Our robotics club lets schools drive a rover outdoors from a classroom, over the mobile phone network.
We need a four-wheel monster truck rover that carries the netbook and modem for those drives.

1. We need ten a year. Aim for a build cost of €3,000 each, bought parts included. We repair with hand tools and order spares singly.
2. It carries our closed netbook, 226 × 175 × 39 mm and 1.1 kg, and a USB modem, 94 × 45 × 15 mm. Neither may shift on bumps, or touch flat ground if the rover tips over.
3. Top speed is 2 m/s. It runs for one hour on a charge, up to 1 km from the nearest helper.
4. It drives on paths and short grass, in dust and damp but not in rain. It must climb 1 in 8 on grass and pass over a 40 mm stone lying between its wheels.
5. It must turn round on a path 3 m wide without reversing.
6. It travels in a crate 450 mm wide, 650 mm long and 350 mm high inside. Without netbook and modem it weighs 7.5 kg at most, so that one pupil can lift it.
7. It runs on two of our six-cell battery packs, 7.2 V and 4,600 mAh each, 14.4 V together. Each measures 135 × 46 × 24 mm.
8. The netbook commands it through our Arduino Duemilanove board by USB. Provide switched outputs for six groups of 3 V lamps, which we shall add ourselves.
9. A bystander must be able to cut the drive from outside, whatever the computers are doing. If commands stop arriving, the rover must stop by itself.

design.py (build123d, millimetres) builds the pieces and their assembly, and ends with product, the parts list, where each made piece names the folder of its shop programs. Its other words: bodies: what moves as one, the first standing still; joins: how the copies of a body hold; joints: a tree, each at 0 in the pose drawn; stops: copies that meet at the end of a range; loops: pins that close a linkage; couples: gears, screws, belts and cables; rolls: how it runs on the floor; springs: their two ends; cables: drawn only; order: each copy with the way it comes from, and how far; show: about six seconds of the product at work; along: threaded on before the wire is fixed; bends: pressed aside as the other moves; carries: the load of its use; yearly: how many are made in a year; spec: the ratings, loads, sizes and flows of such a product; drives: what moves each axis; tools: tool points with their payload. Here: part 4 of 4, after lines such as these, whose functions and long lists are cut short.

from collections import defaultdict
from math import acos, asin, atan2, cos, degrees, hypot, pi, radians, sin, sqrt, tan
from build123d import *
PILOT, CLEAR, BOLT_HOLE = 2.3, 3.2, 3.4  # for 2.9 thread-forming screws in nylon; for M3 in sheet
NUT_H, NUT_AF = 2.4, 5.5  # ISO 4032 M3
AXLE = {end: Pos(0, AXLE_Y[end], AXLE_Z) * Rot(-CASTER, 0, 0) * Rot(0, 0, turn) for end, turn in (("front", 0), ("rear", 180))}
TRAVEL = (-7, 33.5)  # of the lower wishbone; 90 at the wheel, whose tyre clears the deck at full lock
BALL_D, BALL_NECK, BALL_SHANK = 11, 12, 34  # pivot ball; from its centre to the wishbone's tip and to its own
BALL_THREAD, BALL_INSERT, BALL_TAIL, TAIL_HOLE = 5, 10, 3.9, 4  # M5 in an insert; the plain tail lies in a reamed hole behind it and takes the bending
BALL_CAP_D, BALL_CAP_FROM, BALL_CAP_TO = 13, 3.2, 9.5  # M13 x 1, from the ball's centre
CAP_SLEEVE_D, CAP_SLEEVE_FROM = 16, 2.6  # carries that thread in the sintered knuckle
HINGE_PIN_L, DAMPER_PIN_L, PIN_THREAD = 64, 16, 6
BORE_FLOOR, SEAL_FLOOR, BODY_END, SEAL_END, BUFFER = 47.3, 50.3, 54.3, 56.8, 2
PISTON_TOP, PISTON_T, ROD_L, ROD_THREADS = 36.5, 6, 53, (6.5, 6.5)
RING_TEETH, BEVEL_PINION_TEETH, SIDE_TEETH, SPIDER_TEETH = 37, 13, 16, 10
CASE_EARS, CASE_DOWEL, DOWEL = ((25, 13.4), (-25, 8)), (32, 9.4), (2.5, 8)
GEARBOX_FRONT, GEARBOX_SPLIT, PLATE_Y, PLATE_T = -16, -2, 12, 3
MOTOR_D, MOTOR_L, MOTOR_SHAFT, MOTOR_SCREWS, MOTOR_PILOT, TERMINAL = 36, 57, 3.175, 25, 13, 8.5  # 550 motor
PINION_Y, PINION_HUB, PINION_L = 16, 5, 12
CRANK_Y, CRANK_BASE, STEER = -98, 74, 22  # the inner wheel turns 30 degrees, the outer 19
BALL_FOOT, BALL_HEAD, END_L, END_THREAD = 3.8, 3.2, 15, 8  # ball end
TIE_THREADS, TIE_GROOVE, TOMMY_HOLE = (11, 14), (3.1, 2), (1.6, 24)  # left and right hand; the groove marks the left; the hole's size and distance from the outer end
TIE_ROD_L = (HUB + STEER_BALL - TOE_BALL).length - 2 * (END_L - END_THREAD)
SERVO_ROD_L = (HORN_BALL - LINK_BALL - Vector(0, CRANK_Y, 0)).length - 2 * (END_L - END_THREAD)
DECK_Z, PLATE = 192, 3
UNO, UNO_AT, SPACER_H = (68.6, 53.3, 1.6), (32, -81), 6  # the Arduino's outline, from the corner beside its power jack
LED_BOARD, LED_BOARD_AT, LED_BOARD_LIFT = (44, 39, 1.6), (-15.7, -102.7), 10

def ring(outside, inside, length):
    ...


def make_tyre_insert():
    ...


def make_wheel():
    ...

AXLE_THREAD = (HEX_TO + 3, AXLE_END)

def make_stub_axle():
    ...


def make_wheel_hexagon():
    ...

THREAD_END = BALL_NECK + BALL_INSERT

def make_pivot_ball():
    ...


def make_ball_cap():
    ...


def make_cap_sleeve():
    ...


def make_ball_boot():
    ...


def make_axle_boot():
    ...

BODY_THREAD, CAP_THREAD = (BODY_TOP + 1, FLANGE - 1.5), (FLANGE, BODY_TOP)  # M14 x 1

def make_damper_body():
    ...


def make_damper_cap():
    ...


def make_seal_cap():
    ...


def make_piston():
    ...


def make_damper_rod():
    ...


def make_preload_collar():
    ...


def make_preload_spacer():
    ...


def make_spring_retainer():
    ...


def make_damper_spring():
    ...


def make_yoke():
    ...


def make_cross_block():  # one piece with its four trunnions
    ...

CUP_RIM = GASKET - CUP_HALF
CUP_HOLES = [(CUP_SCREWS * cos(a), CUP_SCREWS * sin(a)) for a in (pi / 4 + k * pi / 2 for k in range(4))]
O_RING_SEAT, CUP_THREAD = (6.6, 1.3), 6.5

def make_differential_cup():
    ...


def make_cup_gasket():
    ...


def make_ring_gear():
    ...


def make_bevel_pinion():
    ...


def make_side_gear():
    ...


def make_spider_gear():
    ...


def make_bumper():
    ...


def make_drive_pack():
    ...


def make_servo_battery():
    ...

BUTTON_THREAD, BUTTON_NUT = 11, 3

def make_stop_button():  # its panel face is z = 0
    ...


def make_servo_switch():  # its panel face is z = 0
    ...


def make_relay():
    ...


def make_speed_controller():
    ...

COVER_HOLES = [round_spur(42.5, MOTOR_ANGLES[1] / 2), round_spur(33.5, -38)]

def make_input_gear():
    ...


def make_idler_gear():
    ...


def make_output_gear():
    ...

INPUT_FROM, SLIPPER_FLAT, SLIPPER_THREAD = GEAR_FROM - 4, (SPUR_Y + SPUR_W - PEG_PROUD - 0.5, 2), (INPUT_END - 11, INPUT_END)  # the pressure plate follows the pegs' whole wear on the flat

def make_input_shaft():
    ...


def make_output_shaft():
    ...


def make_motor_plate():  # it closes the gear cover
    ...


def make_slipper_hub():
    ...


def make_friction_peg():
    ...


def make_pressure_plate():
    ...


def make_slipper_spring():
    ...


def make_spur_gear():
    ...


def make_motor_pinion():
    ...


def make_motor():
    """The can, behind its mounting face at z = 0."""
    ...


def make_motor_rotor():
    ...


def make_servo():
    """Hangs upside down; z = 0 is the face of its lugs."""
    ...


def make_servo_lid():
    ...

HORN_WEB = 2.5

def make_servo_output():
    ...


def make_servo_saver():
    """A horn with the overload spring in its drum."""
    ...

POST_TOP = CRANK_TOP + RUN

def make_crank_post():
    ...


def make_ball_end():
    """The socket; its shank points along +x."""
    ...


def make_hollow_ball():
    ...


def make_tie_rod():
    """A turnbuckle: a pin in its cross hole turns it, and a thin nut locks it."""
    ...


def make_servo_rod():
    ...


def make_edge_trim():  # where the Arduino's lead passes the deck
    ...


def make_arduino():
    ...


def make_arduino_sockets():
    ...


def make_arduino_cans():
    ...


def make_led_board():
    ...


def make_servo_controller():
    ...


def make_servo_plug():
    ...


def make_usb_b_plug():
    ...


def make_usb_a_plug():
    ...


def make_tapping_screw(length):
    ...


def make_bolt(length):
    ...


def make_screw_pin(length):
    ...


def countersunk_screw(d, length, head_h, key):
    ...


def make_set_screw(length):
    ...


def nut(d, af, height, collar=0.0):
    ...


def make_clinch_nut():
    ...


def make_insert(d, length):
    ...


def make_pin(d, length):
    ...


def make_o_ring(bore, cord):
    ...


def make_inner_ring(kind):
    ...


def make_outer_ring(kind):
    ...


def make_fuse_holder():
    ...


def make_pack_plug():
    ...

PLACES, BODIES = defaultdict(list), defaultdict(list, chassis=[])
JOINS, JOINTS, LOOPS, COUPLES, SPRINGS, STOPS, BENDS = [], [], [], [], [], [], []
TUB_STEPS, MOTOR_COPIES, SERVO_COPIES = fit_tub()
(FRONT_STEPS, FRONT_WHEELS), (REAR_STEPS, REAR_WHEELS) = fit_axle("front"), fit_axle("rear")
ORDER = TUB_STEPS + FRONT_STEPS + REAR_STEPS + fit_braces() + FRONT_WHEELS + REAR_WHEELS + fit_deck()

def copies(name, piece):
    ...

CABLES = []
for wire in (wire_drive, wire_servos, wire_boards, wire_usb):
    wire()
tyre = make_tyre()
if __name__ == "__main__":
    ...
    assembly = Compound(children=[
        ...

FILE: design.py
        *copies("Cap sleeve", make_cap_sleeve()),  # Cap sleeve
        *copies("Ball cap", make_ball_cap()),  # Ball cap
        *copies("Bumper", make_bumper()),  # Bumper
        *copies("Wheel", make_wheel()),  # Wheel
        *copies("Front tyre", tyre),  # Front tyre
        *copies("Rear tyre", tyre),  # Rear tyre
        *copies("Stub axle", make_stub_axle()),  # Stub axle
        *copies("Wheel hexagon", make_wheel_hexagon()),  # Wheel hexagon
        *copies("Pivot ball", make_pivot_ball()),  # Pivot ball
        *copies("Damper body", make_damper_body()),  # Damper body
        *copies("Damper cap", make_damper_cap()),  # Damper cap
        *copies("Seal cap", make_seal_cap()),  # Seal cap
        *copies("Piston", make_piston()),  # Piston
        *copies("Damper rod", make_damper_rod()),  # Damper rod
        *copies("Preload collar", make_preload_collar()),  # Preload collar
        *copies("Preload spacer", make_preload_spacer()),  # Preload spacer
        *copies("Spring retainer", make_spring_retainer()),  # Spring retainer
        *copies("Damper spring", make_damper_spring()),  # Damper spring
        *copies("Slipper spring", make_slipper_spring()),  # Slipper spring
        *copies("Yoke", make_yoke()),  # Yoke
        *copies("Cross block", make_cross_block()),  # Cross block
        *copies("Differential cup", make_differential_cup()),  # Differential cup
        *copies("Cup gasket", make_cup_gasket()),  # Cup gasket
        *copies("Input gear", make_input_gear()),  # Input gear
        *copies("Idler gear", make_idler_gear()),  # Idler gear
        *copies("Output gear", make_output_gear()),  # Output gear
        *copies("Spur gear", make_spur_gear()),  # Spur gear
        *copies("Motor pinion", make_motor_pinion()),  # Motor pinion
        *copies("Input shaft", make_input_shaft()),  # Input shaft
        *copies("Output shaft", make_output_shaft()),  # Output shaft
        *copies("Motor plate", make_motor_plate()),  # Motor plate
        *copies("Slipper hub", make_slipper_hub()),  # Slipper hub
        *copies("Friction peg", make_friction_peg()),  # Friction peg
        *copies("Pressure plate", make_pressure_plate()),  # Pressure plate
        *copies("Crank post", make_crank_post()),  # Crank post
        *copies("Tie rod", make_tie_rod()),  # Tie rod
        *copies("Servo rod", make_servo_rod()),  # Servo rod
        *copies("LED board", make_led_board()),  # LED board
        *copies("Tyre insert", make_tyre_insert()),  # Tyre insert
        *copies("Servo saver", make_servo_saver()),  # Servo saver
        *copies("Edge trim", make_edge_trim()),  # Edge trim
        *copies("Fuse holder", make_fuse_holder()),  # Fuse holder
        *copies("Ball boot", make_ball_boot()),  # Ball boot
        *copies("Axle boot", make_axle_boot()),  # Axle boot
        *copies("Ring gear", make_ring_gear()),  # Ring gear
        *copies("Bevel pinion", make_bevel_pinion()),  # Bevel pinion
        *copies("Side gear", make_side_gear()),  # Side gear
        *copies("Spider gear", make_spider_gear()),  # Spider gear
        *copies("Motor", make_motor()),  # Motor
        *copies("Motor rotor", make_motor_rotor()),  # Motor rotor
        *copies("Servo", make_servo()),  # Servo
        *copies("Servo lid", make_servo_lid()),  # Servo lid
        *copies("Servo output", make_servo_output()),  # Servo output
        *copies("Speed controller", make_speed_controller()),  # Speed controller
        *copies("Drive pack", make_drive_pack()),  # Drive pack
        *copies("Servo battery", make_servo_battery()),  # Servo battery
        *copies("Arduino", make_arduino()),  # Arduino
        *copies("Arduino sockets", make_arduino_sockets()),  # Arduino sockets
        *copies("Arduino cans", make_arduino_cans()),  # Arduino cans
        *copies("Servo controller", make_servo_controller()),  # Servo controller
        *copies("Servo plug", make_servo_plug()),  # Servo plug
        *copies("Servo switch", make_servo_switch()),  # Servo switch
        *copies("Stop button", make_stop_button()),  # Stop button
        *copies("Button nut", nut(16, 19, BUTTON_NUT)),  # Button nut
        *copies("Relay", make_relay()),  # Relay
        *copies("USB B plug", make_usb_b_plug()),  # USB B plug
        *copies("USB A plug", make_usb_a_plug()),  # USB A plug
        *copies("White USB A plug", make_usb_a_plug()),  # White USB A plug
        *copies("Pack plug", make_pack_plug()),  # Pack plug
        *copies("Ball end", make_ball_end()),  # Ball end
        *copies("Left-hand ball end", make_ball_end()),  # Left-hand ball end
        *copies("Hollow ball", make_hollow_ball()),  # Hollow ball
        *copies("Left-hand hollow ball", make_hollow_ball()),  # Left-hand hollow ball
        *copies("Wheel bearing inner ring", make_inner_ring("Wheel")),  # Wheel bearing inner ring
        *copies("Wheel bearing outer ring", make_outer_ring("Wheel")),  # Wheel bearing outer ring
        *copies("Shaft bearing inner ring", make_inner_ring("Shaft")),  # Shaft bearing inner ring
        *copies("Shaft bearing outer ring", make_outer_ring("Shaft")),  # Shaft bearing outer ring
        *copies("Cup bearing inner ring", make_inner_ring("Cup")),  # Cup bearing inner ring
        *copies("Cup bearing outer ring", make_outer_ring("Cup")),  # Cup bearing outer ring
        *copies("Screw 2.9x9.5", make_tapping_screw(9.5)),  # Screw 2.9x9.5
        *copies("Screw 2.9x13", make_tapping_screw(13)),  # Screw 2.9x13
        *copies("Screw 2.9x16", make_tapping_screw(16)),  # Screw 2.9x16
        *copies("Screw 2.9x19", make_tapping_screw(19)),  # Screw 2.9x19
        *copies("Screw 2.9x22", make_tapping_screw(22)),  # Screw 2.9x22
        *copies("Screw 2.9x25", make_tapping_screw(25)),  # Screw 2.9x25
        *copies("Deck screw", countersunk_screw(3, 10, 1.86, 2)),  # Deck screw
        *copies("Washer M3", ring(7, CLEAR, 0.5)),  # Washer M3
        *copies("Bolt M3x6", make_bolt(6)),  # Bolt M3x6
        *copies("Bolt M3x8", make_bolt(8)),  # Bolt M3x8
        *copies("Bolt M3x10", make_bolt(10)),  # Bolt M3x10
        *copies("Bolt M3x12", make_bolt(12)),  # Bolt M3x12
        *copies("Bolt M3x20", make_bolt(20)),  # Bolt M3x20
        *copies("Bolt M3x25", make_bolt(25)),  # Bolt M3x25
        *copies("Bolt M3x30", make_bolt(30)),  # Bolt M3x30
        *copies("Hinge pin", make_screw_pin(HINGE_PIN_L)),  # Hinge pin
        *copies("Damper pin", make_screw_pin(DAMPER_PIN_L)),  # Damper pin
        *copies("Cup screw", countersunk_screw(2, 8, 1.24, 1.3)),  # Cup screw
        *copies("Set screw", make_set_screw(4)),  # Set screw
        *copies("Rib stud", make_set_screw(12)),  # Rib stud
        *copies("Nut M3", nut(3, NUT_AF, NUT_H)),  # Nut M3
        *copies("Lock nut M3", nut(3, NUT_AF, NUT_H, 1.6)),  # Lock nut M3
        *copies("Tie rod nut", nut(4, 7, 2.2)),  # Tie rod nut
        *copies("Wheel nut", nut(5, 8, 4.7, 1.5)),  # Wheel nut
        *copies("Slipper nut", nut(5, 8, 4.7, 1.5)),  # Slipper nut
        *copies("Slipper washer", ring(10, 5.3, 1)),  # Slipper washer
        *copies("Clinch nut", make_clinch_nut()),  # Clinch nut
        *copies("Insert M3", make_insert(3, 5)),  # Insert M3
        *copies("Insert M5", make_insert(BALL_THREAD, BALL_INSERT)),  # Insert M5
        *copies("Spring pin 2x8", make_pin(2, 8)),  # Spring pin 2x8
        *copies("Spring pin 2x10", make_pin(2, 10)),  # Spring pin 2x10
        *copies("Spring pin 2x12", make_pin(2, 12)),  # Spring pin 2x12
        *copies("Spider pin", make_pin(2.5, 22)),  # Spider pin
        *copies("Idler pin", make_pin(5, 24)),  # Idler pin
        *copies("Dowel", make_pin(*DOWEL)),  # Dowel
        *copies("Rod seal", make_o_ring(3, 1.5)),  # Rod seal
        *copies("Cap seal", make_o_ring(9, 2)),  # Cap seal
        *copies("Cup seal", make_o_ring(5, 1)),  # Cup seal
        *copies("Bump rubber", ring(7, 2.9, BUFFER)),  # Bump rubber
        *copies("Short spacer", ring(5, CLEAR, SPACER_H)),  # Short spacer
        *copies("Long spacer", ring(5, CLEAR, LED_BOARD_LIFT)),  # Long spacer
    ])


SHEET_ALLOY, BAR_ALLOY, TOUGH_STEEL, ACETAL = "aluminium 5052-H32", "aluminium 6061-T6", "alloy steel 42CrMo4", "acetal (POM)"
NYLON = "PA12"
GREY, BLACK = "#85878a plastic", "#17171a plastic"
MOTOR = "brushed DC motor, size 550, 14.4 V 150 W, fan-cooled"
SERVO_NAME = "standard servo 6 V, 0.55 N m, 0.23 s for 60 degrees"
ARDUINO = "Arduino Duemilanove 5 V"
BALL_END = "M4 ball end with 7 mm hollow ball"
LEFT_BALL_END = "M4 left-hand ball end with 7 mm hollow ball"
DRIVE_SHAFT = "telescopic drive shaft 5 N m for 5 mm shafts, cut to length: moulded glass-filled nylon halves, hardened yokes and greased one-piece crosses"
TYRE = "chevron tyre 152 x 84 for a 3.8 inch truck wheel"
STOP_BUTTON = "latching mushroom stop button, 16 mm, one normally closed contact 3 A, with its nut"


def made(folder, material, finish, **more):
    return {"folder": folder, "material": material, "finish": finish, **more}


def bought(name, **more):
    return {"bought": name, **more}


def thread(d, pitch, start, end, male=False, at=(0, 0)):
    return {"male": male, "d": d, "pitch": pitch, "from": [*at, start], "to": [*at, end]}


def rod_threads(length):
    return [thread(4, 0.7, 0, END_THREAD + 2, male=True), thread(4, 0.7, length, length - END_THREAD - 2, male=True)]


BALL_END_THREAD = [{"male": False, "d": 4, "pitch": 0.7, "from": [END_L, 0, 0], "to": [END_L - END_THREAD - 0.6, 0, 0]}]
CORNERS = [f"{end} {side}" for end in AXLE for side in ("left", "right")]


def stance(turns, steering=0, **lifted):
    """So many turns of the wheels down the road, with the steering and any wishbones that are pushed up."""
    arms = {f"{c} suspension": lifted.get(c.replace(" ", "_"), 0) for c in CORNERS}
    return {"drive": 360 * turns * RING_TEETH / BEVEL_PINION_TEETH, "steering": steering, **arms}


for entry in JOINTS:
    if entry["name"] in stance(0):
        entry["after"] = {name: 0 for name in stance(0) if name != entry["name"]}

product = {
    "name": "Mobile Earth Rover",
    "yearly": 10,
    "pieces": {
        "Deck": made("deck", SHEET_ALLOY, "aluminium"),
        "Rib": made("rib", SHEET_ALLOY, "aluminium"),
        "Inner retainer": made("inner_retainer", SHEET_ALLOY, "aluminium"),
        "Outer retainer": made("outer_retainer", SHEET_ALLOY, "aluminium"),

        "Riser": made("riser", SHEET_ALLOY, "aluminium"),
        "Shelf": made("shelf", SHEET_ALLOY, "aluminium"),
        "Mirrored shelf": made("mirrored_shelf", SHEET_ALLOY, "aluminium"),
        "Front stop": made("front_stop", SHEET_ALLOY, "aluminium"),
        "Side stop": made("side_stop", SHEET_ALLOY, "aluminium"),
        "Rear stop": made("rear_stop", SHEET_ALLOY, "aluminium"),
        "Front clip": made("front_clip", SHEET_ALLOY, "aluminium"),
        "Rear clip": made("rear_clip", SHEET_ALLOY, "aluminium"),
        "Board tray": made("board_tray", SHEET_ALLOY, "aluminium"),
        "Controller holder": made("controller_holder", SHEET_ALLOY, "aluminium"),
        "Modem rail": made("modem_rail", "aluminium 6063-T6", "aluminium"),
        "Rail spacer": made("rail_spacer", BAR_ALLOY, "aluminium"),
        "Front pad": made("front_pad", "foam", "#2c2c30 foam"),
        "Side pad": made("side_pad", "foam", "#2c2c30 foam"),
        "Rear pad": made("rear_pad", "foam", "#2c2c30 foam"),
        "Clip pad": made("clip_pad", "foam", "#2c2c30 foam"),
        "Notched pad": made("notched_pad", "foam", "#2c2c30 foam"),
        "Seat pad": made("seat_pad", "foam", "#2c2c30 foam"),
        "Controller pad": made("controller_pad", "foam", "#2c2c30 foam"),
        "Battery pad": made("battery_pad", "foam", "#2c2c30 foam"),
        "Tub": made("tub", NYLON, GREY),
        "Front bulkhead": made("front_bulkhead", NYLON, GREY),
        "Mirrored front bulkhead": made("mirrored_front_bulkhead", NYLON, GREY),
        "Rear bulkhead": made("rear_bulkhead", NYLON, GREY),
        "Mirrored rear bulkhead": made("mirrored_rear_bulkhead", NYLON, GREY),
        "Front skid plate": made("front_skid_plate", NYLON, GREY),
        "Rear skid plate": made("rear_skid_plate", NYLON, GREY),
        "Battery box": made("battery_box", NYLON, GREY),
        "Motor cover": made("motor_cover", NYLON, GREY),
        "Tie bar": made("tie_bar", NYLON, BLACK),
        "Brace": made("brace", NYLON, BLACK),
        "Mirrored brace": made("mirrored_brace", NYLON, BLACK),
        "Pack clamp": made("pack_clamp", NYLON, BLACK),
        "Front tower": made("front_tower", NYLON, BLACK),
        "Rear tower": made("rear_tower", NYLON, BLACK),
        "Front bumper mount": made("front_bumper_mount", NYLON, BLACK),
        "Rear bumper mount": made("rear_bumper_mount", NYLON, BLACK),
        "Lower wishbone": made("lower_wishbone", NYLON, BLACK),
        "Upper wishbone": made("upper_wishbone", NYLON, BLACK),
        "Differential case": made("differential_case", NYLON, BLACK),
        "Gearbox front": made("gearbox_front", NYLON, BLACK),
        "Gearbox rear": made("gearbox_rear", NYLON, BLACK),
        "Gear cover": made("gear_cover", NYLON, BLACK),
        "Bellcrank": made("bellcrank", NYLON, BLACK),
        "Spring seat": made("spring_seat", NYLON, BLACK),
        "Knuckle": made("knuckle", NYLON, BLACK),
        "Mirrored knuckle": made("mirrored_knuckle", NYLON, BLACK),
        "Cap sleeve": made("cap_sleeve", BAR_ALLOY, "aluminium", threads=[thread(BALL_CAP_D, 1, 0, BALL_CAP_TO - CAP_SLEEVE_FROM)]),
        "Ball cap": made("ball_cap", "PA6", BLACK, threads=[thread(BALL_CAP_D, 1, BALL_CAP_FROM, BALL_CAP_TO, male=True)]),
        "Bumper": made("bumper", "ABS", "chrome"),
        "Wheel": made("wheel", "ABS", "chrome"),
        "Stub axle": made("stub_axle", TOUGH_STEEL, "blackened steel", threads=[thread(5, 0.8, *AXLE_THREAD[::-1], male=True)]),
        "Wheel hexagon": made("wheel_hexagon", BAR_ALLOY, "aluminium"),
        "Pivot ball": made("pivot_ball", TOUGH_STEEL, "blackened steel", threads=[thread(BALL_THREAD, 0.8, THREAD_END, BALL_NECK - 1.5, male=True)]),
        "Damper body": made("damper_body", ACETAL, GREY, threads=[thread(14, 1, *BODY_THREAD, male=True)]),
        "Damper cap": made("damper_cap", ACETAL, BLACK, threads=[thread(14, 1, *CAP_THREAD)]),
        "Seal cap": made("seal_cap", BAR_ALLOY, "black anodised aluminium"),
        "Piston": made("piston", "PA6", "white plastic", threads=[thread(3, 0.5, 0, PISTON_T)]),
        "Damper rod": made("damper_rod", "stainless steel 304", "stainless steel", threads=[thread(3, 0.5, 0, ROD_THREADS[0], male=True), thread(3, 0.5, ROD_L, ROD_L - ROD_THREADS[1], male=True)]),
        "Preload collar": made("preload_collar", ACETAL, BLACK),
        "Preload spacer": made("preload_spacer", ACETAL, "#ece8dc plastic"),
        "Spring retainer": made("spring_retainer", ACETAL, BLACK),
        "Damper spring": made("damper_spring", "spring steel", "#1f66c8 paint"),
        "Slipper spring": made("slipper_spring", "spring steel", "blackened steel"),
        "Differential cup": made("differential_cup", BAR_ALLOY, "aluminium", threads=[thread(2, 0.4, CUP_RIM, CUP_RIM + CUP_THREAD, at=p) for p in CUP_HOLES]),
        "Cup gasket": made("cup_gasket", "card", "grey card"),
        "Input gear": made("input_gear", TOUGH_STEEL, "steel"),
        "Idler gear": made("idler_gear", "phosphor bronze", "bronze"),
        "Output gear": made("output_gear", TOUGH_STEEL, "steel"),
        "Spur gear": made("spur_gear", ACETAL, BLACK),
        "Motor pinion": made("motor_pinion", TOUGH_STEEL, "steel", threads=[{"male": False, "d": 3, "pitch": 0.5, "from": [5.5, 0, PINION_HUB / 2], "to": [1.5, 0, PINION_HUB / 2]}]),
        "Input shaft": made("input_shaft", TOUGH_STEEL, "steel", threads=[thread(5, 0.8, *SLIPPER_THREAD[::-1], male=True)]),
        "Output shaft": made("output_shaft", TOUGH_STEEL, "steel"),
        "Motor plate": made("motor_plate", BAR_ALLOY, "aluminium", threads=[thread(3, 0.5, 0, PLATE_T, at=p) for p in COVER_HOLES]),
        "Slipper hub": made("slipper_hub", TOUGH_STEEL, "steel"),
        "Friction peg": made("friction_peg", "phenolic laminate", "#8a5a2c plastic"),
        "Pressure plate": made("pressure_plate", "stainless steel 304", "stainless steel"),
        "Crank post": made("crank_post", TOUGH_STEEL, "blackened steel", threads=[thread(3, 0.5, CRANK_BASE, POST_TOP)]),
        "Tie rod": made("tie_rod", "stainless steel 304", "stainless steel", threads=[thread(4, 0.7, 0, TIE_THREADS[0], male=True), thread(4, 0.7, TIE_ROD_L, TIE_ROD_L - TIE_THREADS[1], male=True)]),
        "Servo rod": made("servo_rod", "stainless steel 304", "stainless steel", threads=rod_threads(SERVO_ROD_L)),
        "LED board": made("led_board", "FR4", "green"),
        "Front tyre": bought(TYRE, material="rubber NR", finish="#45464b rubber"),
        "Rear tyre": bought(TYRE, material="rubber NR", finish="#1b1b1d rubber"),
        "Tyre insert": bought("foam insert for a 3.8 inch truck tyre", material="foam", finish="grey foam", grams=22),
        "Inner shaft": bought(DRIVE_SHAFT, material="PA6-GF30", finish=BLACK),
        "Outer shaft": bought(DRIVE_SHAFT, material="PA6-GF30", finish=BLACK),
        "Inner centre shaft": bought(DRIVE_SHAFT, material="PA6-GF30", finish=BLACK),
        "Outer centre shaft": bought(DRIVE_SHAFT, material="PA6-GF30", finish=BLACK),
        "Yoke": bought(DRIVE_SHAFT, material="steel", finish="blackened steel"),
        "Cross block": bought(DRIVE_SHAFT, material="steel", finish="steel"),
        "Servo saver": bought("servo saver horn, 25-tooth spline, gives way at 0.7 N m", material="PA6", finish=BLACK, grams=5),
        "Edge trim": bought("rubber edge strip for 3 mm sheet", material="rubber", finish="#17171a rubber"),
        "Fuse holder": bought("in-line holder with blade fuse 30 A", material="PA6", finish=BLACK, grams=6),
        "Ball boot": bought("rubber dust boot for an 11 mm pivot ball", material="rubber", finish="#1553c4 rubber"),
        "Axle boot": bought("rubber bellows 20 x 22 for a drive shaft", material="rubber", finish="#7fb2ee rubber"),
        "Ring gear": bought("hardened bevel gear, module 1, 37 teeth, with journal", material="steel", finish="steel"),
        "Bevel pinion": bought("hardened bevel pinion shaft, module 1, 13 teeth", material="steel", finish="steel"),
        "Side gear": bought("hardened bevel gear with output shaft, module 0.8, 16 teeth", material="steel", finish="steel"),
        "Spider gear": bought("hardened bevel gear, module 0.8, 10 teeth", material="steel", finish="steel"),
        "Motor": bought(MOTOR, material="steel", finish="#1d4fb4 paint", grams=175, threads=[thread(3, 0.5, 0, -5.8, at=(0, s * MOTOR_SCREWS / 2)) for s in (1, -1)]),
        "Motor rotor": bought(MOTOR, material="steel", finish="steel", grams=85),
        "Servo": bought(SERVO_NAME, material="ABS", finish="#1557d0 plastic", grams=39),
        "Servo lid": bought(SERVO_NAME, material="ABS", finish=BLACK, grams=4),
        "Servo output": bought(SERVO_NAME, material="PA6", finish="white plastic", grams=2, threads=[thread(3, 0.5, HORN_WEB, HORN_WEB + 7)]),
        "Speed controller": bought("twin brushed speed controller 16.8 V 80 A, with switch, overload cut-out and neutral on signal loss", material="ABS", finish="#1847b8 plastic", grams=140),
        "Drive pack": bought("six-cell NiMH stick pack 7.2 V 4600 mAh", material="ABS", finish="#3a3c42 plastic", grams=420),
        "Servo battery": bought("NiMH hump pack 6 V 1600 mAh with 5 A resettable fuse and plug", material="ABS", finish="green plastic", grams=115),
        "Arduino": bought(ARDUINO, material="FR4", finish="#17548c plastic", grams=13),
        "Arduino sockets": bought(ARDUINO, material="PA6", finish=BLACK, grams=9),
        "Arduino cans": bought(ARDUINO, material="steel", finish="steel", grams=5),
        "Servo controller": bought("serial servo controller, 8 channels, 5 V logic", material="FR4", finish="green plastic", grams=5),
        "Servo plug": bought("keyed three-pole servo plug, on its lead", material="PA6", finish=BLACK),
        "Servo switch": bought("switch harness 6 V 5 A with charging socket and plugs", material="ABS", finish=BLACK, grams=12),
        "Stop button": bought(STOP_BUTTON, material="PA6", finish="#d01818 plastic", grams=18, threads=[thread(16, 1, 0, -BUTTON_THREAD, male=True)]),
        "Button nut": bought(STOP_BUTTON, material="PA6", finish=BLACK, threads=[thread(16, 1, 0, BUTTON_NUT)]),
        "Relay": bought("power relay 70 A, normally open, coil 12 V 2 W with diode", material="PA6", finish=BLACK, grams=38),
        "USB B plug": bought("USB B plug, moulded on its cable", material="PVC", finish="#f2efe4 plastic", grams=9),
        "USB A plug": bought("USB A plug, moulded on its cable", material="PVC", finish=BLACK, grams=7),
        "White USB A plug": bought("USB A plug, moulded on its cable", material="PVC", finish="#f2efe4 plastic", grams=7),
        "Pack plug": bought("keyed two-pole plug and socket 60 A, on its leads", material="PA6", finish=BLACK, grams=9),
        "Ball end": bought(BALL_END, material="PA6", finish=BLACK, threads=BALL_END_THREAD),
        "Left-hand ball end": bought(LEFT_BALL_END, material="PA6", finish=BLACK, threads=BALL_END_THREAD),
        "Left-hand hollow ball": bought(LEFT_BALL_END, material="steel", finish="steel"),
        "Hollow ball": bought(BALL_END, material="steel", finish="steel"),
        "Wheel bearing inner ring": bought("ball bearing MR126 2RS, 6 x 12 x 4", material="steel", finish="steel"),
        "Wheel bearing outer ring": bought("ball bearing MR126 2RS, 6 x 12 x 4", material="steel", finish="steel"),
        "Shaft bearing inner ring": bought("ball bearing MR115 2RS, 5 x 11 x 4", material="steel", finish="steel"),
        "Shaft bearing outer ring": bought("ball bearing MR115 2RS, 5 x 11 x 4", material="steel", finish="steel"),
        "Cup bearing inner ring": bought("ball bearing 688 2RS, 8 x 16 x 5", material="steel", finish="steel"),
        "Cup bearing outer ring": bought("ball bearing 688 2RS, 8 x 16 x 5", material="steel", finish="steel"),
        "Screw 2.9x9.5": bought("TAPPING 2.9x9.5", finish="blackened steel"),
        "Screw 2.9x13": bought("TAPPING 2.9x13", finish="blackened steel"),
        "Screw 2.9x16": bought("TAPPING 2.9x16", finish="blackened steel"),
        "Screw 2.9x19": bought("TAPPING 2.9x19", finish="blackened steel"),
        "Screw 2.9x22": bought("TAPPING 2.9x22", finish="blackened steel"),
        "Screw 2.9x25": bought("TAPPING 2.9x25", finish="blackened steel"),
        "Deck screw": bought("ISO10642 M3x10"),
        "Washer M3": bought("ISO7089 M3"),
        "Bolt M3x6": bought("ISO7045 M3x6"),
        "Bolt M3x8": bought("ISO7045 M3x8"),
        "Bolt M3x10": bought("ISO7045 M3x10"),
        "Bolt M3x12": bought("ISO7045 M3x12"),
        "Bolt M3x20": bought("ISO7045 M3x20"),
        "Bolt M3x25": bought("ISO7045 M3x25"),
        "Bolt M3x30": bought("ISO7045 M3x30"),
        "Hinge pin": bought("screw pin 3 x 64, ground, with thread-forming tip", material="steel", finish="steel", threads=[thread(3, -1, PIN_THREAD - HINGE_PIN_L, -HINGE_PIN_L, male=True)]),
        "Damper pin": bought("screw pin 3 x 16, ground, with thread-forming tip", material="steel", finish="steel", threads=[thread(3, -1, PIN_THREAD - DAMPER_PIN_L, -DAMPER_PIN_L, male=True)]),
        "Cup screw": bought("ISO10642 M2x8"),
        "Set screw": bought("ISO4026 M3x4"),
        "Rib stud": bought("ISO4026 M3x12"),
        "Nut M3": bought("ISO4032 M3"),
        "Lock nut M3": bought("ISO10511 M3"),
        "Tie rod nut": bought("ISO4035 M4"),
        "Wheel nut": bought("ISO7040 M5"),
        "Slipper nut": bought("ISO7040 M5"),
        "Slipper washer": bought("ISO7089 M5"),
        "Clinch nut": bought("CLINCH M3"),
        "Insert M3": bought("INSERT M3x5"),
        "Insert M5": bought("INSERT M5x10"),
        "Spring pin 2x8": bought("spring pin ISO 8750 2 x 8", material="spring steel", finish="blackened steel"),
        "Spring pin 2x10": bought("spring pin ISO 8750 2 x 10", material="spring steel", finish="blackened steel"),
        "Spring pin 2x12": bought("spring pin ISO 8750 2 x 12", material="spring steel", finish="blackened steel"),
        "Spider pin": bought("hardened dowel pin ISO 8734 2.5 x 22", material="steel", finish="steel"),
        "Idler pin": bought("ISO2338 5x24"),
        "Dowel": bought("ISO2338 2.5x8"),
        "Rod seal": bought("ORING 3x1.5"),
        "Cap seal": bought("ORING 9x2"),
        "Cup seal": bought("ORING 5x1"),
        "Bump rubber": bought("rubber bump washer 7 x 2, tight on a 3 mm rod", material="rubber", finish="#17171a rubber"),
        "Short spacer": bought("nylon spacer M3 x 6", material="PA6", finish="white plastic"),
        "Long spacer": bought("nylon spacer M3 x 10", material="PA6", finish="white plastic"),
    },
    "bodies": BODIES,
    "joins": JOINS,  # glue on a thread is thread locker, which a key undoes
    "joints": JOINTS,
    "loops": LOOPS,
    "couples": COUPLES,
    "stops": STOPS,
    "springs": SPRINGS,
    "bends": BENDS,
    "order": ORDER,
    # Stop: the relay's coil, 0.15 A, hangs across both packs through the stop button's closed contact. Pressed, or with a wire broken, it cuts both motors,
    #   whatever the netbook and the boards do; it is the main switch too. The Arduino sets neutral when commands stop for 0.5 s.
    # 6 V, 3 A: the servo battery, through its fuse, the servo switch (which lays it on the charging socket when off) and the servo controller
    #   to both steering servos, each on a three-core lead. The Arduino's lead, on its keyed plug, is all that ties the deck's boards to the chassis.
    # 5 V, 0.5 A: from the netbook by the white USB cable to the Arduino, and on to the servo controller with the yellow serial wire.
    # The speed controller takes only signal and ground from the servo controller. Outputs 2 to 7 switch the LED board's transistors;
    #   the lamps and their 3 V battery are not fitted yet. The two black USB leads wait for the modem and the camera.
    "cables": CABLES,
    "drives": [
        # Both motors drive, each with 0.055 N m through 6.56 : 1; the clutch sets the peak, and the software the speed of 2 m/s. One motor is named
        {"joint": "drive", "by": MOTOR_COPIES[0], "rated": 0.7, "peak": 1.65, "speed": 4300},
        # Both servos steer, each through its link at 0.98 : 1. One servo is named
        {"joint": "steering", "by": SERVO_COPIES[0], "rated": 0.55, "peak": 1.08, "speed": 260},
    ],
    "rolls": {"along": [0, -1, 0], "wheels": [[f"{c} wheel", next(n for n in BODIES[f"{c} wheel"] if "tyre-" in n)] for c in CORNERS], "driven_by": "rear left wheel"},
    "tools": [{"on": "Shelf-1", "at": [0, 0, DECK_Z + 30], "payload_kg": 1.1}],
    "carries": [{"on": ["Shelf-1", "Mirrored shelf-1"], "newtons": 11}],
    "show": [
        {"move": stance(0.5), "seconds": 1.2},
        {"move": stance(0.5, STEER, front_left=2.2, front_right=TRAVEL[1], rear_left=TRAVEL[1]), "seconds": 1},
        {"move": stance(0.5), "seconds": 0.7},
        {"move": stance(0.5, -STEER, front_right=2.2, front_left=TRAVEL[1], rear_right=TRAVEL[1]), "seconds": 1},
        {"move": stance(0.5), "seconds": 0.7},
        {"move": stance(0), "seconds": 1.2},
    ],
    "spec": {"grams": 6400, "size": [402, 567, 305], "volts": 14.4, "run_hours": 1},
}
